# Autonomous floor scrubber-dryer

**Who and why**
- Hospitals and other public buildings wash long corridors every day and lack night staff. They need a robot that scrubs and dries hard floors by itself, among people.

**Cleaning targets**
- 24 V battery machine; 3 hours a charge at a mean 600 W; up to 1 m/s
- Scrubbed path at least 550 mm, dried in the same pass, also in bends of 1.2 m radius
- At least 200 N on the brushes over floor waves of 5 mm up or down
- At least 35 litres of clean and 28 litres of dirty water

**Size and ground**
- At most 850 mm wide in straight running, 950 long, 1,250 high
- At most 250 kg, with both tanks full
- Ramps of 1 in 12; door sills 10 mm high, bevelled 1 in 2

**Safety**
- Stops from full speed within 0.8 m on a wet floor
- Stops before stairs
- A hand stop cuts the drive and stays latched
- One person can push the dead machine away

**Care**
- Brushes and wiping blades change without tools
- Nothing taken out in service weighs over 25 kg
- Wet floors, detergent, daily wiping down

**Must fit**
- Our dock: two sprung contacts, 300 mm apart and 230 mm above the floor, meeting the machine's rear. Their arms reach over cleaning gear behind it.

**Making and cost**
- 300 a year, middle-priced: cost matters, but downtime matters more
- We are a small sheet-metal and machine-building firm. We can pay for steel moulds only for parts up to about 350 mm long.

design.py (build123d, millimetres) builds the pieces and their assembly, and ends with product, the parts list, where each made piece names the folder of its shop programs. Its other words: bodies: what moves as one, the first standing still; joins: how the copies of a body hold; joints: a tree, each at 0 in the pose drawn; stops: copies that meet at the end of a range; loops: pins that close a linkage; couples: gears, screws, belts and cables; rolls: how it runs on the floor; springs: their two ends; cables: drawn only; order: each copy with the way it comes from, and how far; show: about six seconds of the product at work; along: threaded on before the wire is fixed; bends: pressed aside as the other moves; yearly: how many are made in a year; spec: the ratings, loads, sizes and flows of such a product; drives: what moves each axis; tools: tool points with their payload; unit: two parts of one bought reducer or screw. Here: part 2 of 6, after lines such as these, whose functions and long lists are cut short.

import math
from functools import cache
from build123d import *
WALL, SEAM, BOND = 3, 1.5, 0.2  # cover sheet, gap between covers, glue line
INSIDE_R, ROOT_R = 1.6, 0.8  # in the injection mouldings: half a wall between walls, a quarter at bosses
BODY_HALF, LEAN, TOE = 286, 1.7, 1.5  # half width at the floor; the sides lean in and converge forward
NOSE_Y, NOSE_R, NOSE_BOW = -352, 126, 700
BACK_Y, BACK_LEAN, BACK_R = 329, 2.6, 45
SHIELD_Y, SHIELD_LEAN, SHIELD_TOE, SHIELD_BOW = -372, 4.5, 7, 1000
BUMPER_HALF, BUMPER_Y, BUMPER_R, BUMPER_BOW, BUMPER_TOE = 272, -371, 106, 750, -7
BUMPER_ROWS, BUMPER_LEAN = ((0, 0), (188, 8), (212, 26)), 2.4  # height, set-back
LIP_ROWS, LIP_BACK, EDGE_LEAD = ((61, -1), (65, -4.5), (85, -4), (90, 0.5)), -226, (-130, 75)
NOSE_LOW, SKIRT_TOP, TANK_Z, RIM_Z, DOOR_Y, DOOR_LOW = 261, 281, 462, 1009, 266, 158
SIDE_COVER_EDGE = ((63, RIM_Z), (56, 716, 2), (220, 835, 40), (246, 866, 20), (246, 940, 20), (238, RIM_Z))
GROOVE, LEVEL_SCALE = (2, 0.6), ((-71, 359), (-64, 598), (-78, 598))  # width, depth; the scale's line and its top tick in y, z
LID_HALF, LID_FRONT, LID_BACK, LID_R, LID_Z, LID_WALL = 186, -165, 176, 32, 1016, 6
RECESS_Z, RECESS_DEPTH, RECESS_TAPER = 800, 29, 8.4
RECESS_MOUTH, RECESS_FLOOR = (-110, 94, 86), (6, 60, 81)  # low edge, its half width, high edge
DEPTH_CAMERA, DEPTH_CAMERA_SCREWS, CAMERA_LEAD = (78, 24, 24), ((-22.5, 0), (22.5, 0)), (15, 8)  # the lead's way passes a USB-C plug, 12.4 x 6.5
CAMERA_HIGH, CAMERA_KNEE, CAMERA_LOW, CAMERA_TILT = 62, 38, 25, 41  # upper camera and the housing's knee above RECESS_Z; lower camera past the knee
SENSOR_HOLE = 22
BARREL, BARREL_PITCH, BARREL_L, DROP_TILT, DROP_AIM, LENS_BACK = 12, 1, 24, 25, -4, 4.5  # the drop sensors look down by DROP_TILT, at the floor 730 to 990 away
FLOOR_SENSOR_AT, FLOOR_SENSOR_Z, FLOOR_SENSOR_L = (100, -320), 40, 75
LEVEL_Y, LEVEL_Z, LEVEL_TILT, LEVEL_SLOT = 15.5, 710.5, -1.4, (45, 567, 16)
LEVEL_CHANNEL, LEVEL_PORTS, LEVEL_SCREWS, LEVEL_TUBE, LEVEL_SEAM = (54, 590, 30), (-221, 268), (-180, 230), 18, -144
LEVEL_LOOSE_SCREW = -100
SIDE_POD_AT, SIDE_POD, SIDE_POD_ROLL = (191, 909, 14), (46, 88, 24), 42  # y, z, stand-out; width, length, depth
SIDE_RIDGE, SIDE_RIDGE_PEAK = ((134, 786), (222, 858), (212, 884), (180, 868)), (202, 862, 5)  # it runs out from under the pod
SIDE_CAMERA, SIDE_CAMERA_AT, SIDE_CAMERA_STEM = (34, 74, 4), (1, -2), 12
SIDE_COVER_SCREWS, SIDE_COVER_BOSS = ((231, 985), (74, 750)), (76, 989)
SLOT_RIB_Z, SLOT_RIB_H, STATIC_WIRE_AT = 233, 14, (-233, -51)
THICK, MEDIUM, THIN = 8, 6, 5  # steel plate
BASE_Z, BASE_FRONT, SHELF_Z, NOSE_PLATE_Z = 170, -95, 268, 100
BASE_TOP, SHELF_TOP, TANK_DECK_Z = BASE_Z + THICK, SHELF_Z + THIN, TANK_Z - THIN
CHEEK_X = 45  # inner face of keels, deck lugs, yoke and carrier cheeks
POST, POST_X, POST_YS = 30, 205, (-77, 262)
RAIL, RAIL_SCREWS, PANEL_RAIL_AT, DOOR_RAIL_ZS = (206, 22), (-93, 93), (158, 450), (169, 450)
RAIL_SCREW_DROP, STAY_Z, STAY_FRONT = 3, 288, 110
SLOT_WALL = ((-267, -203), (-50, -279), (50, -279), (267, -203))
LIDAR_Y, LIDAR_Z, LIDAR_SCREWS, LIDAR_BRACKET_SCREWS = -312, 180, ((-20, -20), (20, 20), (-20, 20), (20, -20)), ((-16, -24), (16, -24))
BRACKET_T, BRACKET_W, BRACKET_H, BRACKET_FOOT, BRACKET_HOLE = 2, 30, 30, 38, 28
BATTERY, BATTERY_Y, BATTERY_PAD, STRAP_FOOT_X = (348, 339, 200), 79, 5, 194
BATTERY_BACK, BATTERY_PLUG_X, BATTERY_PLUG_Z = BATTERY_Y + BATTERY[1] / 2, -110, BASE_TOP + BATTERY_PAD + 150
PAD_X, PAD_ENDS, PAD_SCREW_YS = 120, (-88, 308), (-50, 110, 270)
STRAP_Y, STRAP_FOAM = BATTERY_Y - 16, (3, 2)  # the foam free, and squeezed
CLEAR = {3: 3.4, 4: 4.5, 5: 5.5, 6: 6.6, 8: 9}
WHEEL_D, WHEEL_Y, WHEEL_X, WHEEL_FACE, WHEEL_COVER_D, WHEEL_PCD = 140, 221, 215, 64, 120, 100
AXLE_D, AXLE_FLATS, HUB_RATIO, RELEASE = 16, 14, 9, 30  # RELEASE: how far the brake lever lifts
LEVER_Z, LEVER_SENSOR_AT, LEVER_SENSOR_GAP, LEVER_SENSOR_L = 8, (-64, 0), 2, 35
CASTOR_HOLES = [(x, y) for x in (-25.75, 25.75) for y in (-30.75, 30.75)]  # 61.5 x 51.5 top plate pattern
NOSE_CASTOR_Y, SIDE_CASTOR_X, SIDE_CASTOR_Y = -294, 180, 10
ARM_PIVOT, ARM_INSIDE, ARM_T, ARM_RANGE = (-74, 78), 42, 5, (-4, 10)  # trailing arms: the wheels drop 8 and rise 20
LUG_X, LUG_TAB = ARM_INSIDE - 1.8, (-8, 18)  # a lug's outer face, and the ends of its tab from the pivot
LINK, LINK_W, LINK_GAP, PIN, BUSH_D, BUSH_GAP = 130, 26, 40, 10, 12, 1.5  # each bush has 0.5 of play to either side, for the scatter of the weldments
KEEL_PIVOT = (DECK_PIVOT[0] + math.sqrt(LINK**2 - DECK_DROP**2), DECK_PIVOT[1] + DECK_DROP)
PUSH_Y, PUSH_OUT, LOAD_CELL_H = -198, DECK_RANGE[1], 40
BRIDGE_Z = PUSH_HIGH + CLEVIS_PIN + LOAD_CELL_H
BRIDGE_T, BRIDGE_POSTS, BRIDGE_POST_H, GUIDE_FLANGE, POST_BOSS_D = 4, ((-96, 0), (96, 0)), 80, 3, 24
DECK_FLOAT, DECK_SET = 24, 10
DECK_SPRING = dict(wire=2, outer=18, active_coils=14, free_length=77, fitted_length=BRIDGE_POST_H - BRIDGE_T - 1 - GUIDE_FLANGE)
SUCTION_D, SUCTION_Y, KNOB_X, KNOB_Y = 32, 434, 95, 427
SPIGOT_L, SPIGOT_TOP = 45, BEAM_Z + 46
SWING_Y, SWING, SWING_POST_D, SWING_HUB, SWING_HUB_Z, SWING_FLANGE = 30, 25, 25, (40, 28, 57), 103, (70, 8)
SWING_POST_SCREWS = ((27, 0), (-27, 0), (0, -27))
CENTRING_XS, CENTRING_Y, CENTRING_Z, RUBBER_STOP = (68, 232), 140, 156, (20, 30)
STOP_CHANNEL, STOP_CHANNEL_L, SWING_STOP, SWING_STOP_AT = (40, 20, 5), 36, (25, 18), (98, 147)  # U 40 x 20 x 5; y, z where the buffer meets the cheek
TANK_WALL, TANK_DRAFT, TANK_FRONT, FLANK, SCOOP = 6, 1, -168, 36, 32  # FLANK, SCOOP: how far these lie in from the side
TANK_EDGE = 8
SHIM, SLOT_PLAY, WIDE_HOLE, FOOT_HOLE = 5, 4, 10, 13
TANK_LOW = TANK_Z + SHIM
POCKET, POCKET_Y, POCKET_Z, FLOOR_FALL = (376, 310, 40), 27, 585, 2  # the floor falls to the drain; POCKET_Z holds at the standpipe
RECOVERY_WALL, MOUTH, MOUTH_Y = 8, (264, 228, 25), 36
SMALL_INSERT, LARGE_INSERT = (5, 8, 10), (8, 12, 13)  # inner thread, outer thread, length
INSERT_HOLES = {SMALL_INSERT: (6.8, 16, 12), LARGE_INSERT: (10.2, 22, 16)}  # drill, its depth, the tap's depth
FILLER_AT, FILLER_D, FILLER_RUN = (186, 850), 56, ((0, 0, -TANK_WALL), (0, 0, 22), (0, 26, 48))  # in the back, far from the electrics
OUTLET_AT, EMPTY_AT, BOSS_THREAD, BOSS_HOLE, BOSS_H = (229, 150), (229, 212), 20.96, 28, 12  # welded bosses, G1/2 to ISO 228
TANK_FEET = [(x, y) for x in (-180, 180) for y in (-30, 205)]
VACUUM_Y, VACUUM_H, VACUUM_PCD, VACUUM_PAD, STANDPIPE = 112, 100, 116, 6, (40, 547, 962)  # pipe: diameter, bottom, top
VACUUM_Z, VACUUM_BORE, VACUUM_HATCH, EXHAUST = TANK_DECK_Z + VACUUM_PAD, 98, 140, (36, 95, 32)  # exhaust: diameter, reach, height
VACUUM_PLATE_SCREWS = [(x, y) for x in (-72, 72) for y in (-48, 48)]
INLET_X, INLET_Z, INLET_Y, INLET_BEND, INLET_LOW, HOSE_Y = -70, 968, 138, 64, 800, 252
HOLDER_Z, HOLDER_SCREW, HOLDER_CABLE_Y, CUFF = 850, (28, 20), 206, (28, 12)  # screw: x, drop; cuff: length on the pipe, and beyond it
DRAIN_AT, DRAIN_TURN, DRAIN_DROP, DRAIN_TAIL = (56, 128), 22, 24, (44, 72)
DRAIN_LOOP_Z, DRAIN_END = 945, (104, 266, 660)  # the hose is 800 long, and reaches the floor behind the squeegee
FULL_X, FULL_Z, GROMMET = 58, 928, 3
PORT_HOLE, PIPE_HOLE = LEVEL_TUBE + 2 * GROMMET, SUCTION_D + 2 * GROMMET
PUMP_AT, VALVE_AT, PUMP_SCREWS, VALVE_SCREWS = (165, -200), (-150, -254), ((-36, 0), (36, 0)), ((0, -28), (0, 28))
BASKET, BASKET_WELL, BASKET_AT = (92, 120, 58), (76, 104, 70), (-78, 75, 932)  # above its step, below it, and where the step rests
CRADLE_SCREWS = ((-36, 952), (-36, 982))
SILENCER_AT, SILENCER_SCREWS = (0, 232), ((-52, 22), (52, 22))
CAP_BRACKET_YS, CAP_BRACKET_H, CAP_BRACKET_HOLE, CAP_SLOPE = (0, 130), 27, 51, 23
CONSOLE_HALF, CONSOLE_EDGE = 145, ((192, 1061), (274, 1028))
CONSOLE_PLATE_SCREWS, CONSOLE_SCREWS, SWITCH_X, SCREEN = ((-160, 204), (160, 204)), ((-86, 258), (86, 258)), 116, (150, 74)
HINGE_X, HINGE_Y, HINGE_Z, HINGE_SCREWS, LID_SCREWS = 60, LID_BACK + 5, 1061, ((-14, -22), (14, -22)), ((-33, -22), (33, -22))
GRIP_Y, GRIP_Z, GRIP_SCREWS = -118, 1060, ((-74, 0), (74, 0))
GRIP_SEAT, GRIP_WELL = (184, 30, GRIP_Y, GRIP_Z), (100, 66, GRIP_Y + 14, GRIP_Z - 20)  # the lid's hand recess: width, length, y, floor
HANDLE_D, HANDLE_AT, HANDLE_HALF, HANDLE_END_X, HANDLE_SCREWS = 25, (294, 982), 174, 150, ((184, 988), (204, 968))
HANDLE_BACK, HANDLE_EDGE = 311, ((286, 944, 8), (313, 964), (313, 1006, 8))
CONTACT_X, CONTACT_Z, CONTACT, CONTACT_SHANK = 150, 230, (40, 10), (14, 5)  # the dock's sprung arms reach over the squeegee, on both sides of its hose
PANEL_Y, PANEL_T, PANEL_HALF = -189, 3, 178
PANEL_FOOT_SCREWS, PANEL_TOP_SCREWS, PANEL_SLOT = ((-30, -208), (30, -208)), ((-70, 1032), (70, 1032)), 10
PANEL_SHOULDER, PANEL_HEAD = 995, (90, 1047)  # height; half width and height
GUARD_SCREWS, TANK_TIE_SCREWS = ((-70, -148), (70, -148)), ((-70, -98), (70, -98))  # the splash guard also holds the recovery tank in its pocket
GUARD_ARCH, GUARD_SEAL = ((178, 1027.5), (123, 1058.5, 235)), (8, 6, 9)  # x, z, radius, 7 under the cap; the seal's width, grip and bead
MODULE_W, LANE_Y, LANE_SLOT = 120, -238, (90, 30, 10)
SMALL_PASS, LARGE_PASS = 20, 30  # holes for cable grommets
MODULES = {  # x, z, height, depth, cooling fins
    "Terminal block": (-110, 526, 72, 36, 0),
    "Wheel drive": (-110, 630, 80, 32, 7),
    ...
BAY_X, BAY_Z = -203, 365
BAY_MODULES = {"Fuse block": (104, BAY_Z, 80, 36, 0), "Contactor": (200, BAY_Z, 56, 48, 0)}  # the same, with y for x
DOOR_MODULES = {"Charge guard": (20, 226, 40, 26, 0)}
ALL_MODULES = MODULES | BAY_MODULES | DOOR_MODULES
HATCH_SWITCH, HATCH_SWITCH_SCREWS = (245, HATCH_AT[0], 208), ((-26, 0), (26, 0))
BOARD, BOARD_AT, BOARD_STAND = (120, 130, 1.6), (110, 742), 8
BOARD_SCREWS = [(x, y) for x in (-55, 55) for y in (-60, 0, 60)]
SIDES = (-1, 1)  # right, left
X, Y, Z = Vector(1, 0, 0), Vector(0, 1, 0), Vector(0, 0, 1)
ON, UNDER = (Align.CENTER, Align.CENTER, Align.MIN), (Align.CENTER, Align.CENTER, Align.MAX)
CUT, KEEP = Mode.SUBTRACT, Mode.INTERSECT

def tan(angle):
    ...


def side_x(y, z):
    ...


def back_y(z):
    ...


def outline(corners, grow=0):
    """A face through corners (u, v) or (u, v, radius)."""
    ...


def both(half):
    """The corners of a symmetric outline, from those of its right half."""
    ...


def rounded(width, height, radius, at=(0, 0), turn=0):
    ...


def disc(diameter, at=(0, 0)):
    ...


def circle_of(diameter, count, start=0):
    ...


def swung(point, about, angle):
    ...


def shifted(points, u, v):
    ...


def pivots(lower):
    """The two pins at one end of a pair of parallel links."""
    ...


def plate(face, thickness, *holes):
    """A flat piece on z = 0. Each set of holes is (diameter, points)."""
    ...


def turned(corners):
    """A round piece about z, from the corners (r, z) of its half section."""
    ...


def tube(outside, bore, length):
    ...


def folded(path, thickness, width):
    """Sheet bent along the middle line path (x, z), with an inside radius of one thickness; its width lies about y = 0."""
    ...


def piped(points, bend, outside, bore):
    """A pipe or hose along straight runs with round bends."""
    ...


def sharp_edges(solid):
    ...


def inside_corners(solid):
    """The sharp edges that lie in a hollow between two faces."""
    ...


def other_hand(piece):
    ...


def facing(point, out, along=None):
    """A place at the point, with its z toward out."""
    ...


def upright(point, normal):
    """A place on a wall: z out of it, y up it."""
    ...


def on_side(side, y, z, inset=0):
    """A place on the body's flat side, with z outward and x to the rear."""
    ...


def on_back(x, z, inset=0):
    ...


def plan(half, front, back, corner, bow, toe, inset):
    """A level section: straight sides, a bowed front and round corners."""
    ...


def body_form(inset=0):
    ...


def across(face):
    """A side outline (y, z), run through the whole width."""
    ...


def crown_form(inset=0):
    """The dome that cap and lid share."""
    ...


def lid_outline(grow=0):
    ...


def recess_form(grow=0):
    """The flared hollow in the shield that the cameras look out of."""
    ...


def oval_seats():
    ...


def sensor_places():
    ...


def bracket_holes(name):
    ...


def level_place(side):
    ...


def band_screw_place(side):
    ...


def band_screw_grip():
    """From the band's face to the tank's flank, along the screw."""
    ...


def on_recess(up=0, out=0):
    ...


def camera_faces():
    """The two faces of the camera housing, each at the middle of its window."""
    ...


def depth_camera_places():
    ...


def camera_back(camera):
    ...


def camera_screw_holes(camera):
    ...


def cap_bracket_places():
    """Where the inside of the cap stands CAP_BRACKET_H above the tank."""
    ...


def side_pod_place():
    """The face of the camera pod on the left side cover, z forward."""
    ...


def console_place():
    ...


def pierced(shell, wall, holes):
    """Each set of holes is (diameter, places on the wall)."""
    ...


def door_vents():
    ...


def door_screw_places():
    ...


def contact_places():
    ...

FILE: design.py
def door_module_screw_places():
    return raised([place * Rot(180, 0, 0) for place in module_screw_places(DOOR_MODULES)], WALL)


def door_holes():
    sensors = sensor_places()["Docking camera"] + sensor_places()["Rear ultrasonic sensor"] + oval_seats()[1:]
    return (CLEAR[6], door_screw_places()), (CONTACT_SHANK[0] + 0.5, contact_places()), (SENSOR_HOLE, sensors), (CLEAR[3], door_module_screw_places())


def door_form(inset=0):
    """Ahead of the rear corners the door's sides have draft."""
    rim = section(body_form(inset), Plane(on_back(0, 0, BACK_R)), mode=Mode.PRIVATE).face()
    mouth = Pos(0, -50, 0) * scale(rim, 1.01, about=rim.center(), mode=Mode.PRIVATE)
    with BuildPart() as form:
        loft([rim, mouth.face()], ruled=True)
        add(body_form(inset))
    return form.part


DOOR_SEAM_Z = SKIRT_TOP + SEAM / 2


def door_seam():
    """The skirts' upper seam runs on round the door as an engraved line."""
    with BuildPart() as seam:
        with Locations((0, BACK_Y, DOOR_SEAM_Z)):
            Box(3 * BODY_HALF, BACK_Y, GROOVE[0])
        add(door_form(GROOVE[1]), mode=CUT)
    return seam.part


def make_rear_door():
    with BuildPart() as door:
        add(door_form())
        add(across(outline([(DOOR_Y, DOOR_LOW), (400, DOOR_LOW), (400, TANK_Z - 1), (DOOR_Y, TANK_Z - 1)])), mode=KEEP)
        add(door_form(WALL), mode=CUT)
        with BuildSketch(Plane.XZ):
            add(door_vents())
        extrude(amount=-400, mode=CUT)
    with BuildPart() as engraved:
        add(pierced(door.part, WALL, door_holes()))
        add(door_seam(), mode=CUT)
    return engraved.part


CONTACT_PROFILE = ((CONTACT_SHANK[0] / 2, -CONTACT_SHANK[1]), (CONTACT_SHANK[0] / 2, 0), (CONTACT[0] / 2, 0), (CONTACT[0] / 2, CONTACT[1]))


def make_charging_contact():
    """Its shank stands through the door, so that the screw clamps the lead metal on metal; a rubber washer alone holds it to the plastic."""
    return turned([(3, CONTACT[1]), (3, -CONTACT_SHANK[1]), *CONTACT_PROFILE])


@cache
def side_cover_form(inset=0):
    """A panel with a tilted camera pod, and a scoop in front of it that clears the camera's view; z is outward."""
    (y, z, _), (width, length, depth), face = SIDE_POD_AT, SIDE_POD, Plane(side_pod_place())
    with BuildPart() as pod:
        with BuildSketch(face.offset(-inset)):
            add(outline([(width / 2, 66), (width / 2, -length / 2, 10), (-width / 2, -length / 2, 10), (-76, -6)], -inset))
        extrude(amount=-2 * depth)
        split(bisect_by=Plane((y + depth, z, 0), z_dir=(1, 0, tan(11))).offset(-inset), keep=Keep.BOTTOM)
        if inset:
            fillet(sharp_edges(pod.part), INSIDE_R)
    with BuildPart() as scoop:
        with BuildSketch(face.offset(-4)):
            RectangleRounded(width + 2 * inset, length + 2 * inset, 10 + inset)
        with BuildSketch(Plane(face.location * Pos(22, 38, 116))):
            RectangleRounded(10 + 2 * inset, 12 + 2 * inset, 3 + inset)
        loft(ruled=True)
        split(bisect_by=face.offset(-inset))
        split(bisect_by=Plane((y - 110, z, 0), z_dir=(1, 0, 1)).offset(-inset))
    with BuildPart() as ridge:
        loft([(Pos(0, 0, -inset - 0.2) * outline(SIDE_RIDGE)).face(), Vertex(Vector(SIDE_RIDGE_PEAK) - Z * inset)], ruled=True)
    with BuildPart() as form:
        with Locations((150, 860, -inset)):
            Box(300, 400, 70, align=UNDER)
        add([pod.part, ridge.part])
        add(scoop.part, mode=CUT)
    return form.part


@cache
def side_cover_moulding():
    with BuildPart() as cover:
        add(side_cover_form())
        extrude(outline(SIDE_COVER_EDGE), amount=65, both=True, mode=KEEP)
        add(side_cover_form(WALL), mode=CUT)
        with Locations(SIDE_COVER_BOSS):
            Cone(5.4, 5.9, SCOOP, align=UNDER)
            Cone(3.1, 2.7, SCOOP, align=UNDER, mode=CUT)
        fillet(inside_corners(cover.part), INSIDE_R)
        with BuildSketch():  # slots that point at the boss, for the tank's scatter
            for screw in map(Vector, SIDE_COVER_SCREWS):
                SlotCenterPoint(screw, screw + (screw - Vector(SIDE_COVER_BOSS)).normalized() * (SLOT_PLAY / 2), 6)
        extrude(amount=-WALL, mode=CUT)
    return cover.part


def make_left_side_cover():
    with BuildPart() as cover:
        add(side_cover_moulding())
        with Locations(side_pod_place() * Pos(SIDE_CAMERA_AT)):
            Cylinder(SIDE_CAMERA_STEM / 2, 8, mode=CUT)
    return cover.part


def make_right_side_cover():
    return other_hand(make_left_side_cover())


def camera_housing_form(inset=0):
    with BuildPart() as form:
        with Locations(on_recess(CAMERA_KNEE)):
            Box(300, 240, 160)
        for face in camera_faces():
            split(bisect_by=Plane(face).offset(-inset), keep=Keep.BOTTOM)
        if inset:
            fillet(form.edges().sort_by_distance(on_recess(CAMERA_KNEE).position)[0], 2 * INSIDE_R)
    return form.part


def make_camera_housing():
    with BuildPart() as housing:
        add(recess_form(-BOND))
        add(camera_housing_form(), mode=KEEP)
        add(camera_housing_form(WALL - 0.5), mode=CUT)
        split(bisect_by=Plane.XY.offset(RECESS_Z + RECESS_MOUTH[2] - 1.6), keep=Keep.BOTTOM)
        for face, height in zip(camera_faces(), (19, 14)):
            with BuildSketch(Plane(upright(face.position + Y * 12, -Y))):
                RectangleRounded(DEPTH_CAMERA[0] - 7, height, 6)
            extrude(amount=24, taper=-1, mode=CUT)
    return housing.part


CAMERA_BRACKET_TURN = Rot(0, 0, 90)
CAMERA_BRACKET_KNEE = (CAMERA_KNEE + (DEPTH_CAMERA[2] + WALL + BRACKET_T / 2) * tan(CAMERA_TILT / 2) - WALL / tan(CAMERA_TILT), -WALL - BRACKET_T / 2)
CAMERA_BRACKET_PATH = (swung(shifted([CAMERA_BRACKET_KNEE], -20, 0)[0], CAMERA_BRACKET_KNEE, CAMERA_TILT), CAMERA_BRACKET_KNEE, (CAMERA_HIGH + 10, CAMERA_BRACKET_KNEE[1]))


def make_camera_bracket():
    """The upper camera's screws clamp it behind the shield; it aims the lower camera at the floor."""
    cameras = [(on_recess() * CAMERA_BRACKET_TURN).inverse() * camera for camera in depth_camera_places()]
    with BuildPart() as bracket:
        add(folded(CAMERA_BRACKET_PATH, BRACKET_T, 64))
        for camera in cameras:
            with BuildSketch(Plane(camera_back(camera))):
                RectangleRounded(*CAMERA_LEAD, 2)
            extrude(amount=-WALL - BRACKET_T - 1, mode=CUT)
    return pierced(bracket.part, WALL + BRACKET_T, map(camera_screw_holes, cameras))


def handle_end_form(inset=0):
    outside, rear = side_x(240, 975), HANDLE_BACK
    with BuildPart() as form:
        with BuildSketch(Plane.XY.offset(900)):
            add(outline([(HANDLE_END_X - 2, 200), (outside + 1, 200), (outside - 1, rear, 25), (HANDLE_END_X, rear, 5)], -inset))
        extrude(amount=150, dir=Z)
        add(across(outline([(200, RIM_Z + 1.7), (200, 942), *HANDLE_EDGE], -inset)), mode=KEEP)
        if inset:
            fillet(sharp_edges(form.part), INSIDE_R)
        with Locations(*[on_back(x, z, inset) for x, z in HANDLE_SCREWS]):
            Cone(5.6 + 0.9 * inset, 7.8 + 0.9 * inset, 36, align=ON, mode=CUT)
        roots = [edge for edge in sharp_edges(form.part) if edge.geom_type != GeomType.CIRCLE]
        fillet(roots if inset else inside_corners(form.part), ROOT_R)
    return form.part


def handle_end_mouth():
    """What lies ahead of the handle end: the tank, and the slot that traps the bar against it."""
    y, z = HANDLE_AT
    with BuildPart() as form:
        add(across(outline([(190, 877), (257, 877), (233, 1075), (190, 1075)])))
        add(body_form(WALL))
        with BuildSketch(Plane.YZ.offset(HANDLE_END_X - 10)):
            add(outline([(y - 25, z - 14.6), (y + HANDLE_D / 2, z - 12.4, 12), (y + HANDLE_D / 2, z + 12.4, 12), (y - 25, z + 14.6)]))
        extrude(amount=16)
    return form.part


@cache
def make_left_handle_end():
    with BuildPart() as end:
        add(handle_end_form())
        add(handle_end_mouth(), mode=CUT)
        add(handle_end_form(WALL + 0.2), mode=CUT)
        with Locations(*[on_back(x, z, WALL) for x, z in HANDLE_SCREWS]):
            Cone(2.8, 3, WALL, align=ON, mode=CUT)
    return end.part


def make_right_handle_end():
    return other_hand(make_left_handle_end())


def make_handle_bar():
    return tube(HANDLE_D, HANDLE_D - 4, 2 * HANDLE_HALF)


CONSOLE_FLOOR = RIM_Z + PANEL_T


def console_form(inset=0):
    (front, _), (back, _) = CONSOLE_EDGE
    with BuildPart() as form:
        with BuildSketch(Plane.XY.offset(CONSOLE_FLOOR)):
            add(rounded(2 * (CONSOLE_HALF - inset), back - front - 2 * inset, 8 - inset, (0, (front + back) / 2)))
        extrude(amount=60, taper=1.5)
        split(bisect_by=Plane(console_place()).offset(-inset), keep=Keep.BOTTOM)
        fillet(form.faces().sort_by_distance(console_place().position)[0].edges(), max(4 - inset, INSIDE_R))
    return form.part


def console_moulding():
    with BuildPart() as console:
        with Locations(*[(x, y, CONSOLE_FLOOR) for x, y in CONSOLE_SCREWS]):
            Cone(7, 7.3, 28, align=ON)
            Cone(3.85, 3.57, 28, align=ON, mode=CUT)  # 0.3 to 0.6 under the heat-set insert's knurl of 8
        split(bisect_by=Plane(console_place()).offset(-1), keep=Keep.BOTTOM)
        add(hollow(console_form, WALL))
        fillet(inside_corners(console.part), ROOT_R)
        with BuildSketch(Plane(console_place().position - Vector(0, 0.7, 18))):
            RectangleRounded(SCREEN[0] - 12, SCREEN[1] - 16, 2)
        extrude(amount=36, taper=-1, mode=CUT)
    return console.part


def console_holes():
    return [(22.3, [console_place() * Pos(s * SWITCH_X, 0) for s in SIDES])]  # IEC 60947 22 mm mounting holes


def make_console():
    return pierced(console_moulding(), WALL, console_holes())


CONSOLE_PLATE_PATH = ((270, RIM_Z + PANEL_T / 2), (HINGE_Y + 6.5, RIM_Z + PANEL_T / 2), (HINGE_Y + 6.5, HINGE_Z - 10))


def make_console_plate():
    """Carries the console, and the lid's hinges on its flange; x runs to the rear."""
    with BuildPart() as part:
        add(folded(CONSOLE_PLATE_PATH, PANEL_T, 344))
        with Locations(*[(y, x, RIM_Z) for x, y in CONSOLE_SCREWS]):
            Cylinder(3, 10, mode=CUT)
        with BuildSketch(Plane.XY.offset(RIM_Z)):
            with Locations(*[(y, x) for x, y in CONSOLE_PLATE_SCREWS]):
                SlotCenterToCenter(SLOT_PLAY, 6, rotation=90)
        extrude(amount=PANEL_T, mode=CUT)
        with Locations(*[(HINGE_Y, s * 160, RIM_Z + 24) for s in SIDES]):
            Box(30, 80, 30, align=ON, mode=CUT)
        with Locations(*[(232, x, RIM_Z) for x in (-SWITCH_X, 0, SWITCH_X)]):
            Cylinder(22, 10, mode=CUT)
        with Locations(*[facing((HINGE_Y + 6, s * HINGE_X + u, HINGE_Z + v), X) for s in SIDES for u, v in HINGE_SCREWS]):
            Cylinder(3, 10, mode=CUT)
    return part.part


def bracket_path(lean):
    heel = BRACKET_T / 2 * (1 - tan(lean))
    return (BRACKET_FOOT, -BRACKET_T / 2), (heel, -BRACKET_T / 2), (heel + BRACKET_H * tan(lean), BRACKET_H - BRACKET_T / 2)


def cover_bracket(lean):
    """An angle bonded inside a cover and screwed to the frame from below."""
    with BuildPart() as bracket:
        add(folded(bracket_path(lean), BRACKET_T, BRACKET_W))
        with Locations((BRACKET_HOLE, 0)):
            Hole(3.2)  # also takes an M5 self-clinching nut
    return bracket.part


def make_nose_bracket():
    return cover_bracket(0)


def make_skirt_bracket():
    return cover_bracket(LEAN)


def make_bumper_bracket():
    return cover_bracket(BUMPER_LEAN)


def make_shield_bracket():
    return cover_bracket(SHIELD_LEAN)


# ---- Tanks
def on_floor(x, y, lift=SHIM):
    """A place under the recovery tank, or with no lift on the floor of its pocket."""
    return Pos(x, y, POCKET_Z + (VACUUM_Y - y) * tan(FLOOR_FALL) + lift / math.cos(math.radians(FLOOR_FALL))) * Rot(-FLOOR_FALL, 0, 0)


def drafted(width, length, corner, y, grow, floor_radius=0, lift=0):
    """An upright round-cornered shape of that size at the tank's top, narrowing downward: to the pocket's floor if it has a radius there, else right through."""
    more = grow + 20 * tan(TANK_DRAFT)
    with BuildPart() as form:
        with BuildSketch(Plane.XY.offset(RIM_Z + 20)):
            add(rounded(width + 2 * more, length + 2 * more, corner + more, (0, y)))
        extrude(amount=TANK_Z - RIM_Z - 40, taper=TANK_DRAFT)
        if floor_radius:
            split(bisect_by=Plane(on_floor(0, 0, lift)).offset(-grow))
            fillet(form.faces().sort_by(Axis.Z)[0].edges(), floor_radius + grow)
    return form.part


def side_hollow(back, low, depth, grow):
    """What the mould takes out of the tank's left side, forward of back and above low."""
    with BuildPart() as form:
        with Locations(on_side(1, back + grow, low - grow, depth + grow) * Rot(0, 0, LEVEL_TILT)):
            Box(450, 700, 90, align=(Align.MAX, Align.MIN, Align.MIN))
        fillet(form.edges(), 8 + grow)
    return form.part


@cache
def clean_tank_form(inset=0):
    """The main body: a pocket for the recovery tank, a shaft for the vacuum motor and a recess for the hoses."""
    with BuildPart() as form:
        add(body_form(WALL + inset))
        with Locations((0, 0, TANK_LOW + inset)):
            Box(700, 800, RIM_Z - TANK_LOW - 2 * inset, align=ON, mode=KEEP)
        split(bisect_by=Plane((0, TANK_FRONT + inset, RIM_Z), z_dir=(0, 1, -tan(TANK_DRAFT))))
        for recess in (side_hollow(44, 420, FLANK, inset), side_hollow(207, 862, SCOOP, inset)):
            add([recess, other_hand(recess)], mode=CUT)
        fillet(form.edges().filter_by(lambda e: e.length > 500).sort_by(Axis.Y)[:2], 30 - inset)
        add(drafted(*POCKET, POCKET_Y, inset, 18), mode=CUT)
        add(drafted(190, 410, 50, 235, inset), mode=CUT)
        add(drafted(280, 200, 30, 312, inset), mode=CUT)
        split(bisect_by=Plane.YZ, keep=Keep.BOTTOM)
        fillet([edge for edge in sharp_edges(form.part) if edge.center().X < -1], TANK_EDGE - 0.85 * inset)
        mirror(about=Plane.YZ)
    return form.part


@cache
def tank_fixings():
    """For each kind of screw in the tanks' M5 inserts: what it clamps, and the places of the inserts."""
    top = lambda points: [Pos(x, y, RIM_Z) for x, y in points]
    aslant = band_screw_grip() + 0.4  # these lie aslant in the flank, and wholly under its face
    return {
        "Side cover screw": (WALL, [on_side(s, *p, WALL) for s in SIDES for p in SIDE_COVER_SCREWS]),
        "Side cover long screw": (SCOOP, [on_side(s, *SIDE_COVER_BOSS, SCOOP) for s in SIDES]),
        "Level insert screw": (WALL, [level_place(s) * Pos(0, v) for s in SIDES for v in LEVEL_SCREWS]),
        "Level middle screw": (WALL, [level_place(s) * Pos(0, LEVEL_LOOSE_SCREW) for s in SIDES]),
        "Band screw": (aslant, raised(map(band_screw_place, SIDES), -aslant)),
        "Handle screw": (WALL, [on_back(s * x, z, WALL) for s in SIDES for x, z in HANDLE_SCREWS]),
        "Cap screw": (BRACKET_T, [place * Pos(CAP_BRACKET_HOLE, 0) for place in cap_bracket_places()]),
        "Console plate screw": (PANEL_T, top(CONSOLE_PLATE_SCREWS)),
        "Guard screw": (BRACKET_T, top(GUARD_SCREWS)),
        "Tank tie screw": (BRACKET_T, top(TANK_TIE_SCREWS)),
        "Holder screw": (BRACKET_T, holder_insert_places()),
    }


def tank_insert_places(recovery=False):
    return [place for name, (_, places) in tank_fixings().items() if recovery == (name in ("Cap screw", "Tank tie screw", "Holder screw")) for place in places]


def insert_core(insert, grow=0):
    """The mould's loose pin at an insert, or with grow the blind boss that the melt builds over it."""
    radius, end = 0.4 * insert[1] + grow, 1.5 - INSERT_HOLES[insert][1] - grow
    root = [(radius + 2, 1), (radius + 2, 1 - grow), (radius, -grow - 1)] if grow else [(radius, 1)]
    return turned([(0, 1), *root, (radius, end, 0.86 * radius), (0, end)])


def insert_hole(insert):
    (drill, depth, tap_depth), size = INSERT_HOLES[insert], insert[1]
    return turned([(0, 1), (size / 2, 1), (size / 2, -tap_depth), (drill / 2, -tap_depth), (drill / 2, 0.3 * drill - depth), (0, -depth)])


def hollow(form, wall, holes=(), inserts=()):
    """Each set of inserts is (insert, places); none breaks through the wall."""
    with BuildPart() as room:  # the inserts are screwed into cored bosses, not moulded in
        add(form(wall))
        for insert, spots in inserts:
            with Locations(*spots):
                add(insert_core(insert, wall), mode=CUT)
    with BuildPart() as shell:
        add(form())
        for insert, spots in inserts:
            with Locations(*spots):
                add(insert_hole(insert), mode=CUT)
        add(room.part, mode=CUT)
    return pierced(shell.part, wall, holes)


def clean_tank_ports():
    return [level_place(s) * Pos(0, v) for s in SIDES for v in LEVEL_PORTS]


def filler_place():
    return on_back(*FILLER_AT, WALL)


def clean_tank_inserts():
    return (SMALL_INSERT, tank_insert_places()), (LARGE_INSERT, below(TANK_FEET, TANK_LOW))


def clean_tank_holes():
    return (PORT_HOLE, clean_tank_ports()), (BOSS_HOLE, below([OUTLET_AT, EMPTY_AT], TANK_LOW)), (FILLER_D, [filler_place()])


def make_clean_tank():
    return hollow(clean_tank_form, TANK_WALL, clean_tank_holes(), clean_tank_inserts())


def make_tank_shim():
    """One lies under each side of the clean tank."""
    return plate(rounded(104, 368, 10, (152, 44)), SHIM, (10.5, TANK_FEET[2:]))


def make_pocket_shim():
    """It lies in the pocket, round the vacuum motor's shaft."""
    return plate(outline(both([(156, -96, 20), (156, 150, 20), (104, 150, 6), (104, 18, 50)])), SHIM)


GUARD_FLOOR, GUARD_Y = RIM_Z + BRACKET_T / 2, PANEL_Y + PANEL_T + BRACKET_T / 2
GUARD_PATH = ((-90, GUARD_FLOOR), (TANK_FRONT + TANK_EDGE, GUARD_FLOOR), (GUARD_Y, GUARD_FLOOR + 5), (GUARD_Y, GUARD_ARCH[1][1]))


def make_splash_guard():
    """A gutter under the lid's front seam. It sheds water back onto the tanks, and its wall shuts the electronics off; x runs to the rear."""
    with BuildPart() as guard:
        add(folded(GUARD_PATH, BRACKET_T, 2 * GUARD_ARCH[0][0]))
        add(across(outline(both([(GUARD_ARCH[0][0], RIM_Z), *GUARD_ARCH]))), mode=KEEP)
        with BuildSketch(Plane.XY.offset(RIM_Z)):
            with Locations(*[(y, x) for x, y in TANK_TIE_SCREWS]):
                SlotCenterToCenter(SLOT_PLAY, CLEAR[6])
        extrude(amount=BRACKET_T, mode=CUT)
    feet = above([(y, x) for x, y in GUARD_SCREWS], RIM_Z)
    return pierced(guard.part, BRACKET_T, [(CLEAR[6], feet), (CLEAR[5], [facing((GUARD_Y, *point), X) for point in PANEL_TOP_SCREWS])])


def make_guard_seal():
    """It grips the top of the splash guard's wall, and the cap squeezes its bead; x runs to the rear."""
    (width, grip, bead), (end, (x, z, radius)) = GUARD_SEAL, GUARD_ARCH
    start = Vector(GUARD_Y, *end)
    way = (Vector(GUARD_Y, x, z) - start).normalized()
    with BuildPart() as seal:
        with BuildLine() as run:
            FilletPolyline(*((GUARD_Y, *point) for point in both([end, (x, z)])), radius=radius)
        with BuildSketch(Plane(start, x_dir=X, z_dir=way)):
            add(rounded(width, grip + bead, 2, (0, (bead - grip) / 2)))
            Rectangle(BRACKET_T, grip, align=(Align.CENTER, Align.MAX), mode=CUT)
        sweep(path=run.wire())
    return seal.part


@cache
def recovery_tank_form(inset=0):
    width, length, corner = POCKET
    with BuildPart() as form:
        add(drafted(width - 6, length - 6, corner - 3, POCKET_Y, -inset, 18, SHIM))
        split(bisect_by=Plane.XY.offset(RIM_Z - inset), keep=Keep.BOTTOM)
        fillet(sharp_edges(form.part), TANK_EDGE - 0.85 * inset)
    return form.part


def recovery_back(x, z, lean=0):
    """A place on the recovery tank's rear wall; with its draft as lean, square to it."""
    return facing((x, POCKET_Y + POCKET[1] / 2 - 3 - (RIM_Z - z) * tan(TANK_DRAFT), z), (0, 1, -tan(lean)))


def holder_insert_places():
    x, drop = HOLDER_SCREW
    return [recovery_back(s * x, HOLDER_Z - drop, TANK_DRAFT) for s in SIDES]


def cradle_screw_places():
    return [recovery_back(x, z, TANK_DRAFT) for x, z in CRADLE_SCREWS]


def standpipe_port():
    return on_floor(0, VACUUM_Y) * Rot(180, 0, 0)


def drain_place():
    """Under the lowest part of the floor, with y along the hose tail."""
    return on_floor(*DRAIN_AT) * Rot(0, 0, DRAIN_TURN)


def drain_run():
    """The hose as it is stowed: out to the rear, up, over and down."""
    reach = (HOSE_Y - DRAIN_AT[1]) / math.cos(math.radians(DRAIN_TURN))
    start, foot = (tuple((drain_place() * Pos(0, y, -DRAIN_DROP)).position) for y in (DRAIN_TAIL[0], reach))
    return start, foot, (*foot[:2], DRAIN_LOOP_Z), (*DRAIN_END[:2], DRAIN_LOOP_Z), DRAIN_END


def recovery_mouth():
    return rounded(*MOUTH, (0, MOUTH_Y))


def recovery_tank_inserts():
    return [(SMALL_INSERT, tank_insert_places(recovery=True))]


def recovery_tank_holes():
    back = (PIPE_HOLE, [recovery_back(INLET_X, INLET_Z)]), (PORT_HOLE, [recovery_back(FULL_X, FULL_Z)]), (CLEAR[5], cradle_screw_places())
    return *back, (SUCTION_D, [drain_place() * Rot(180, 0, 0)]), (STANDPIPE[0] + 2 * GROMMET, [standpipe_port()])


def make_recovery_tank():
    with BuildPart() as tank:
        add(hollow(recovery_tank_form, RECOVERY_WALL, recovery_tank_holes(), recovery_tank_inserts()))
        with BuildSketch(Plane.XY.offset(RIM_Z)):
            add(recovery_mouth())
        extrude(amount=-RECOVERY_WALL - 2, mode=CUT)
    return tank.part


def lid_dish(width, length, y, floor, grow):
    with BuildPart() as form:
        with BuildSketch(Plane.XY.offset(floor - grow)):
            add(rounded(width + 2 * grow, length + 2 * grow, 12 + grow, (0, y)))
        extrude(amount=50, taper=-3)
        fillet(form.edges().group_by(Axis.Z)[0], 5 + grow)
    return form.part

@cache
def lid_form(inset=0):
    with BuildPart() as form:
        with BuildSketch(Plane.XY.offset(LID_Z + inset)):
            add(lid_outline(-inset))
        extrude(amount=100)
        fillet(form.edges().group_by(Axis.Z)[0], TANK_EDGE - 0.85 * inset)
        add(crown_form(inset), mode=KEEP)
        for dish in (GRIP_WELL, GRIP_SEAT):
            add(lid_dish(*dish, inset), mode=CUT)
    return form.part


def lid_insert_places():
    return [facing((s * HINGE_X + u, LID_BACK, HINGE_Z + v), Y) for s in SIDES for u, v in LID_SCREWS]


def grip_insert_places():
    return above(shifted(GRIP_SCREWS, 0, GRIP_Y), GRIP_Z)


def lid_inserts():
    return [(SMALL_INSERT, lid_insert_places() + grip_insert_places())]


def make_lid():
    return hollow(lid_form, LID_WALL, inserts=lid_inserts())


def make_lid_grip():
    """A bar across the lid's hand recess, for four fingers to hook under."""
    return plate(rounded(168, 18, 7), WALL, (CLEAR[6], GRIP_SCREWS))


def make_lid_gasket():
    """A channel that grips the rim of the tank's mouth, with a sponge bead on top."""
    width, length, corner = MOUTH
    with BuildPart() as gasket:
        for inside, outside, low, high in ((-4, 0, -RECOVERY_WALL, 0), (-4, 1, -RECOVERY_WALL - 3, -RECOVERY_WALL), (-4, 11, 0, LID_Z - RIM_Z + 2.6)):
            with BuildSketch(Plane.XY.offset(low)):
                RectangleRounded(width + 2 * outside, length + 2 * outside, corner + outside)
                RectangleRounded(width + 2 * inside, length + 2 * inside, corner + inside, mode=CUT)
            extrude(amount=high - low)
    return gasket.part


def basket_form(inset=0):
    """Its step lies on z = 0."""
    with BuildPart() as form:
        for (width, length, _), corner, top, bottom in ((BASKET, 18, BASKET[2], inset), (BASKET_WELL, 14, inset, inset - BASKET_WELL[2])):
            with BuildSketch(Plane.XY.offset(top)):
                RectangleRounded(width - 2 * inset, length - 2 * inset, corner - inset)
            extrude(amount=bottom - top, taper=3)
        fillet(form.edges().group_by(Axis.Z)[0], 7 - inset)
    return form.part


def basket_notch():
    """The suction pipe stops short of the basket and discharges through this."""
    with BuildPart() as notch:
        with BuildSketch(Plane.XZ):
            add(outline(shifted(both([(19, 14), (22, BASKET[2])]), INLET_X - BASKET_AT[0], 0)))
        extrude(amount=-100)
    return notch.part


def make_basket():
    """It sits loose in its cradle, and lifts straight out by the grip on its front rim."""
    with BuildPart() as basket:
        add(basket_form())
        with BuildSketch(Plane.XY.offset(BASKET[2])):
            add(rounded(54, 56, 10, (0, -BASKET[1] / 2)))
        extrude(amount=-2.5, taper=3)
        add([basket_form(2), basket_notch()], mode=CUT)
        with BuildSketch(Plane.XY.offset(-BASKET_WELL[2])):
            with GridLocations(8, 1, 6, 1):
                Rectangle(4, BASKET[1])
        extrude(amount=5, taper=3, mode=CUT)
    return basket.part


CRADLE_Z = BASKET_AT[2] - BRACKET_T / 2
CRADLE_PATH = (*((recovery_back(0, z).position.Y - RECOVERY_WALL - BRACKET_T / 2, z) for z in (992, CRADLE_Z)), (BASKET_AT[1] - 65, CRADLE_Z))
CRADLE_PLACE = Pos(BASKET_AT[0], 0) * Rot(0, 0, 90)


def make_basket_cradle():
    """A ledge inside the recovery tank, screwed to its back above the water; x runs to the rear."""
    with BuildPart() as cradle:
        add(folded(CRADLE_PATH, BRACKET_T, 104))
        with BuildSketch(Plane.XY.offset(BASKET_AT[2])):
            add(rounded(BASKET_WELL[1] + 2, BASKET_WELL[0] + 2, 15, (BASKET_AT[1], 0)))
        extrude(amount=-BRACKET_T, mode=CUT)
        with BuildSketch(Plane(CRADLE_PLACE.inverse() * upright(recovery_back(INLET_X, INLET_Z).position, Vector(0, 1, -tan(TANK_DRAFT))))):
            add(rounded(44, 80, 20, (0, 18)))
        extrude(amount=-2 * RECOVERY_WALL, mode=CUT)
    return pierced(cradle.part, BRACKET_T, [(CLEAR[5], [CRADLE_PLACE.inverse() * place for place in raised(cradle_screw_places(), -RECOVERY_WALL)])])


SUCTION_RUN = ((0, INLET_Y, 0), (0, HOSE_Y, 0), (0, HOSE_Y, INLET_LOW - INLET_Z))


def make_suction_pipe():
    return piped(SUCTION_RUN, INLET_BEND, SUCTION_D, SUCTION_D - 3)


HOLDER_PATH = (*((recovery_back(0, z).position.Y + BRACKET_T / 2, z) for z in (HOLDER_Z - 32, HOLDER_Z - BRACKET_T / 2)), (HOSE_Y + 30, HOLDER_Z - BRACKET_T / 2))
HOLDER_NECK = 85  # half of its width at the bend


def make_pipe_holder():
    """It keeps the suction pipe from turning, and both legs of the drain hose clip into its notches; x runs to the rear."""
    back = HOLDER_PATH[-1][0]
    with BuildSketch() as face:
        add(outline([(170, -HOLDER_NECK), (235, -HOLDER_NECK, 4), (235, -132, 5), (back, -132, 3), (back, 100, 5), (222, 100, 5), (222, HOLDER_NECK, 4), (170, HOLDER_NECK)]))
        add([disc(PIPE_HOLE, (HOSE_Y, -INLET_X)), *(disc(SMALL_PASS, (HOLDER_CABLE_Y, -x)) for x in (0, FULL_X))], mode=CUT)
        for x, y, _ in drain_run()[2:4]:
            add([disc(PIPE_HOLE + 0.5, (y, -x)), rounded(40, PIPE_HOLE - 2, 1, (y + 20, -x))], mode=CUT)
    with BuildPart() as holder:
        add(folded(HOLDER_PATH, BRACKET_T, 280))
        extrude(face.sketch, amount=RIM_Z, mode=KEEP)
    return pierced(holder.part, BRACKET_T, [(CLEAR[6], [Rot(0, 0, -90) * place for place in holder_insert_places()])])


def make_standpipe():
    diameter, low, high = STANDPIPE
    return tube(diameter, diameter - 4, high - low)


def make_spigot():
    return tube(SUCTION_D, SUCTION_D - 3, SPIGOT_L)  # for 32 mm hose


def make_vacuum_pad():
    return plate(disc(134), VACUUM_PAD, (VACUUM_BORE, [(0, 0)]), (CLEAR[6], circle_of(VACUUM_PCD, 3, 90)))


def make_vacuum_plate():
    """Screwed under the tank deck. With silencer, battery and strap out, the motor comes down on it and leaves by the rear door."""
    return plate(rounded(170, 184, 14, (0, 14)), PANEL_T, (VACUUM_BORE, [(0, 0)]), (CLEAR[5], circle_of(VACUUM_PCD, 3, 90)), (WIDE_HOLE, VACUUM_PLATE_SCREWS))


# ---- Frame
def body_plan(z, inset):
    return plan(side_x(0, z), NOSE_Y, back_y(z), NOSE_R, NOSE_BOW, TOE, inset)


def stop_channel_places():
    """Under the base plate, on a yoke cheek's face at the end of the swing; y points at the cheek."""
    turn = lambda side: Pos(0, SWING_Y, BASE_Z) * Rot(0, 0, -side * SWING)
    return [turn(s) * Pos(s * (CHEEK_X + THICK), SWING_STOP_AT[0] - SWING_Y) * Rot(0, 0, 90 * s) for s in SIDES]


BUFFER_SEAT = facing((0, STOP_CHANNEL[2] - STOP_CHANNEL[1], SWING_STOP_AT[1] - BASE_Z), Y)


def make_stop_channel():
    """The yoke squeezes the buffer in it by 3, and then lands on its flanges."""
    width, depth, wall = STOP_CHANNEL
    with BuildPart() as channel:
        extrude(outline(both([(width / 2, -depth), (width / 2, 0), (width / 2 - wall, 0), (width / 2 - wall, wall - depth)])), amount=STOP_CHANNEL_L, dir=-Z)
    return pierced(channel.part, wall, [(6, [BUFFER_SEAT])])


def centring_pins(end):
    """Where the centring springs hook on: 0 at the yoke, 1 at the frame."""
    return [(s * CENTRING_XS[end], CENTRING_Y) for s in SIDES]


def pad_screw_points():
    return [(s * PAD_X, y) for s in SIDES for y in PAD_SCREW_YS]


BATTERY_STOPS = both([(60, BATTERY_BACK + RUBBER_STOP[0] / 2)])
WHEEL_CABLE_HOLE, DECK_CABLE_HOLE, DECK_HOSE_HOLE = (188, WHEEL_Y), (80, -125), (235, -170)
YOKE_CABLE_HOLE, LIDAR_CABLE_HOLE, EDGE_CABLE_HOLES = (0, -112), (0, -266), ((-80, -239), (EDGE_LEAD[0], -315))
SHELF_CABLE_HOLES, CONSOLE_CABLE_HOLE, LOOM_HOLE = (YOKE_CABLE_HOLE, LIDAR_CABLE_HOLE, *both(EDGE_CABLE_HOLES[:1])), (100, 250), (-125, -274)
DECK_PASSES = [*both([CONSOLE_CABLE_HOLE]), LOOM_HOLE]
FLOOR_SENSORS = both([FLOOR_SENSOR_AT])[::-1]


def make_base_plate():
    with BuildSketch() as face:
        add(body_plan(BASE_TOP, WALL + THIN))
        split(bisect_by=Plane.XZ.offset(-BASE_FRONT), keep=Keep.BOTTOM)
        with Locations(*both([(SIDE_CASTOR_X + s * (LUG_X - THICK / 2), ARM_PIVOT[0] + sum(LUG_TAB) / 2) for s in SIDES])):
            Rectangle(THICK + 0.3, LUG_TAB[1] - LUG_TAB[0] + 0.3, mode=CUT)
    tapped = [*shifted(SWING_POST_SCREWS, 0, SWING_Y), *ARM_STOPS, *BATTERY_STOPS, *both([(STRAP_FOOT_X, STRAP_Y)])]
    return plate(face.sketch, THICK, (8, centring_pins(1)), (6, tapped), (5, [*bracket_holes("Skirt bracket"), STATIC_WIRE_AT]), (4, pad_screw_points()), (SMALL_PASS, both([WHEEL_CABLE_HOLE])))


def make_keel():
    """It arches over the brush deck, from the base plate to the nose castor."""
    foot, lidar = NOSE_PLATE_Z + MEDIUM, LIDAR_Z - 8
    corners = [(-25, 90, 12), (-25, BASE_Z), (BASE_FRONT, BASE_Z), (BASE_FRONT, SHELF_Z), (-268, SHELF_Z), (-268, lidar, 6), (-338, lidar, 6), (-338, foot),
               (-224, foot), (-224, 194, 20), (-138, 194, 20), (-138, 128, 20), (-62, 90, 20)]
    return plate(outline(corners), THICK, (8, pivots(KEEL_PIVOT)), (5, shifted(LIDAR_BRACKET_SCREWS, LIDAR_Y, LIDAR_Z)))


def make_nose_plate():
    with BuildSketch() as face:
        add(plan(BUMPER_HALF, BUMPER_Y, 20, BUMPER_R, BUMPER_BOW, BUMPER_TOE, 16))
        split(bisect_by=Plane.XZ.offset(252))
    return plate(face.sketch, MEDIUM, (CLEAR[8], shifted(CASTOR_HOLES, 0, NOSE_CASTOR_Y)), (5, bracket_holes("Bumper bracket")), (SMALL_PASS, EDGE_CABLE_HOLES[1:]), (BARREL, FLOOR_SENSORS))


def make_shelf():
    """The roof of the lidar slot; pump, valve and the deck's bridge stand on it."""
    with BuildSketch() as face:
        add(body_plan(SHELF_Z, 8))
        split(bisect_by=Plane.XZ.offset(POST / 2 - POST_YS[0]))
        add(rounded(56, 96, 12, (0, PUSH_Y + 18)), mode=CUT)
    through = [*bracket_holes("Surround bracket"), *bracket_holes("Nose bracket")]
    tapped = [*shifted(PUMP_SCREWS, *PUMP_AT), *shifted(VALVE_SCREWS, *VALVE_AT)]
    return plate(face.sketch, THIN, (8, shifted(BRIDGE_POSTS, 0, PUSH_Y)), (5, tapped), (CLEAR[6], through), (LARGE_PASS, both([DECK_CABLE_HOLE, DECK_HOSE_HOLE])), (SMALL_PASS, SHELF_CABLE_HOLES))


def make_post_boss():
    """Welded under the shelf and tapped through with it, for the whole thread of a bridge post."""
    return plate(disc(POST_BOSS_D), THICK, (8, [(0, 0)]))


def tank_deck_screws():
    return [*bracket_holes("Shield bracket"), *PANEL_FOOT_SCREWS, *shifted(SILENCER_SCREWS, *SILENCER_AT), *shifted(VACUUM_PLATE_SCREWS, 0, VACUUM_Y)]


def make_tank_deck():
    edge = lambda y, inset: (side_x(y, TANK_Z) - inset, y)
    back = back_y(TANK_Z) - WALL - THIN
    with BuildSketch() as face:
        add(outline(both([(120, -316, 60), (215, -240, 60), edge(-100, FLANK + 2), edge(50, FLANK + 2), edge(50, WALL + THIN), edge(262, WALL + THIN), (235, back)])))
        add(rounded(*LANE_SLOT, (0, LANE_Y)), mode=CUT)
        add([disc(VACUUM_HATCH, (0, VACUUM_Y)), rounded(EXHAUST[0] + 8, EXHAUST[1] + 8, 6, (0, VACUUM_Y + EXHAUST[1] / 2))], mode=CUT)
    return plate(face.sketch, THIN, (FOOT_HOLE, TANK_FEET), (5, tank_deck_screws()), (48, [OUTLET_AT, EMPTY_AT]),
                 (18, shifted([(0, 0), *BRIDGE_POSTS], 0, PUSH_Y)), (LARGE_PASS, DECK_PASSES))


def make_post():
    return plate(rounded(POST, POST, 4) - rounded(POST - 6, POST - 6, 1), TANK_DECK_Z - BASE_TOP)


def make_cover_rail():
    return plate(rounded(*RAIL, 2), THIN, (5, [(u, -RAIL_SCREW_DROP) for u in RAIL_SCREWS]))


def make_side_stay():
    """Welded to a rear post, it backs the side panel's lower edge."""
    inside, edge = POST_X + POST / 2, lambda y: (side_x(y, STAY_Z + THIN) - WALL - 1, y, 5)
    return plate(outline([(inside, POST_YS[1] + POST / 2), (inside, POST_YS[1] - POST), (inside + 34, STAY_FRONT, 5), edge(STAY_FRONT), edge(DOOR_Y - 6)]), THIN)


SLOT_WALL_H = SHELF_Z - 206


def make_slot_wall():
    return folded(SLOT_WALL, 2, SLOT_WALL_H)


def make_slot_rib():
    """A strip along each slanted face of the slot wall."""
    return plate(rounded(math.dist(*SLOT_WALL[:2]) - 2, SLOT_RIB_H, 2), 3)


def slot_rib_places():
    ends = [(Vector(*a, SLOT_RIB_Z), Vector(*b, SLOT_RIB_Z)) for a, b in (SLOT_WALL[:2], SLOT_WALL[2:])]
    return raised([upright((a + b) / 2, (b - a).cross(Z)) for a, b in ends], 1)


def make_wheel_bracket():
    """Its ear holds the sensor of the brake's hand release."""
    top, ear = BASE_Z - WHEEL_D / 2, LEVER_SENSOR_AT[0] - 14
    with BuildSketch() as face:
        add(outline([(26, -24, 14), (54, top), (-54, top), (-40, 22, 10), (ear, 13, 8), (ear, -13, 8), (-26, -24, 14)]))
        add(disc(AXLE_D + 0.3) & rounded(AXLE_FLATS + 0.2, 30, 1), mode=CUT)
    return plate(face.sketch, THICK, (BARREL, [LEVER_SENSOR_AT]))


def make_castor_lug():
    """Its tab stands in a slot of the base plate, which spaces the pair."""
    top, (front, back) = BASE_Z - ARM_PIVOT[1], LUG_TAB
    corners = [(-14, -14, 12), (14, -14, 12), (28, top), (back, top), (back, top + THICK - 1), (front, top + THICK - 1), (front, top), (-14, top)]
    return plate(outline(corners), THICK, (8, [(0, 0)]))


def make_spring_spigot():
    return plate(disc(22), THICK)


LIDAR_BRACKET_PATH = both([(CHEEK_X + THICK + 1.6, -34), (CHEEK_X + THICK + 1.6, -1.5)])


def make_lidar_bracket():
    with BuildPart() as bracket:
        add(folded(LIDAR_BRACKET_PATH, 3, 54))
        with Locations(*LIDAR_SCREWS):
            Hole(CLEAR[3] / 2)
        with Locations(*[facing((0, y, z), X) for y, z in LIDAR_BRACKET_SCREWS]):
            Cylinder(3, 140, mode=CUT)
    return bracket.part


BRIDGE_PATH = both([(112, BRIDGE_T / 2), (70, BRIDGE_T / 2), (70, BRIDGE_Z - SHELF_TOP + BRIDGE_T / 2)])


def make_bridge():
    """It carries the deck's actuator, and rides up two posts against their springs when that presses the brushes down."""
    with BuildPart() as bridge:
        add(folded(BRIDGE_PATH, BRIDGE_T, 50))
        with Locations(*BRIDGE_POSTS):
            Hole(BUSH_D / 2)
        with Locations((0, 0, BRIDGE_Z - SHELF_TOP)):
            Cylinder(CLEAR[8] / 2, 20, mode=CUT)
    return bridge.part


BRIDGE_BUSH_BORE, BRIDGE_BUSH_SEAT = PIN + 0.4, BUSH_D / 2 + 0.025  # the bore takes up the scatter of the posts' distance
BRIDGE_BUSH_PROFILE = ((BUSH_D / 2 - 0.3, -BRIDGE_T), (BRIDGE_BUSH_SEAT, 0.8 - BRIDGE_T), (BRIDGE_BUSH_SEAT, 0), (9.5, 0), (9.5, 1))


def make_bridge_bush():
    return turned([(BRIDGE_BUSH_BORE / 2, 1), (BRIDGE_BUSH_BORE / 2, -BRIDGE_T), *BRIDGE_BUSH_PROFILE])


GUIDE_END, GUIDE_BORE = DECK_FLOAT - DECK_SPRING["fitted_length"], PIN + 0.1
GUIDE_PROFILE = ((6.2, GUIDE_END), (6.7, GUIDE_END + 1), (6.7, 0), (10, 0), (10, GUIDE_FLANGE))


def make_spring_guide():
    """The spring's upper seat; its stem ends the bridge's travel."""
    return turned([(GUIDE_BORE / 2, GUIDE_FLANGE), (GUIDE_BORE / 2, GUIDE_END), *GUIDE_PROFILE])


def coil(spring):
    return tube(spring["outer"], spring["outer"] - 2 * spring["wire"], spring["fitted_length"])


def make_deck_spring():
    return coil(DECK_SPRING)


BATTERY_STRAP_PATH = both([(STRAP_FOOT_X + 12, 1), (BATTERY[0] / 2 + 2, 1), (BATTERY[0] / 2 + 2, BATTERY_PAD + BATTERY[2] + STRAP_FOAM[1] + 1)])


def make_battery_strap():
    with BuildPart() as strap:
        add(folded(BATTERY_STRAP_PATH, 2, 50))
        with Locations(*both([(STRAP_FOOT_X, 0)])):
            Hole(3.6)
    return strap.part


def make_battery_pad():
    """A slide strip that runs out to the rear door."""
    with BuildPart() as pad:
        extrude(rounded(30, PAD_ENDS[1] - PAD_ENDS[0], 4, (0, sum(PAD_ENDS) / 2)), amount=BATTERY_PAD)
        with Locations(*[(0, y, BATTERY_PAD) for y in PAD_SCREW_YS]):
            CounterSinkHole(CLEAR[4] / 2, 5, counter_sink_angle=90)  # ISO 10642 M4, 0.5 under the face
    return pad.part


def make_fuse_plate():
    """Welded between the right posts, it holds fuses and contactor behind the side panel."""
    front, back = POST_YS[0] + POST / 2, POST_YS[1] - POST / 2
    face = outline([(y, BAY_Z + s * 55) for y, s in ((front, -1), (back, -1), (back, 1), (front, 1))]) - rounded(70, 70, 10, (front + 55, BAY_Z))
    return plate(face, PANEL_T, (3, [tuple(place.position)[1:] for place in module_screw_places(BAY_MODULES)]))


def make_switch_plate():
    """One stands behind each hatch: the main switch on the right, the charging socket on the left."""
    return plate(outline(both([(38, BASE_TOP - HATCH_SWITCH[2]), (38, 28, 6)])), PANEL_T, (36, [(0, 0)]), (CLEAR[4], HATCH_SWITCH_SCREWS))


PANEL_PATH = ((PANEL_Y - 29, TANK_Z + PANEL_T / 2), (PANEL_Y + PANEL_T / 2, TANK_Z + PANEL_T / 2), (PANEL_Y + PANEL_T / 2, PANEL_HEAD[1]))


def on_panel(x, z):
    """A place on the electronics panel, with x toward the cable lane in its middle."""
    return facing((x, PANEL_Y, z), -Y, X if x < 0 else -X)


def module_place(name):
    """In the side bay the sockets face down."""
    at = ALL_MODULES[name][:2]
    if name in DOOR_MODULES:
        return on_back(*at, WALL) * Rot(180, 0, 0)
    return on_panel(*at) if name in MODULES else facing((BAY_X, *at), -X, -Z)


def module_screw_places(modules=MODULES):
    return [module_place(name) * Pos(s * 40, s * (height / 2 + 7)) for name, (_, _, height, *_) in modules.items() for s in SIDES]


def board_screw_places():
    return [on_panel(*BOARD_AT) * Pos(*p) for p in BOARD_SCREWS]
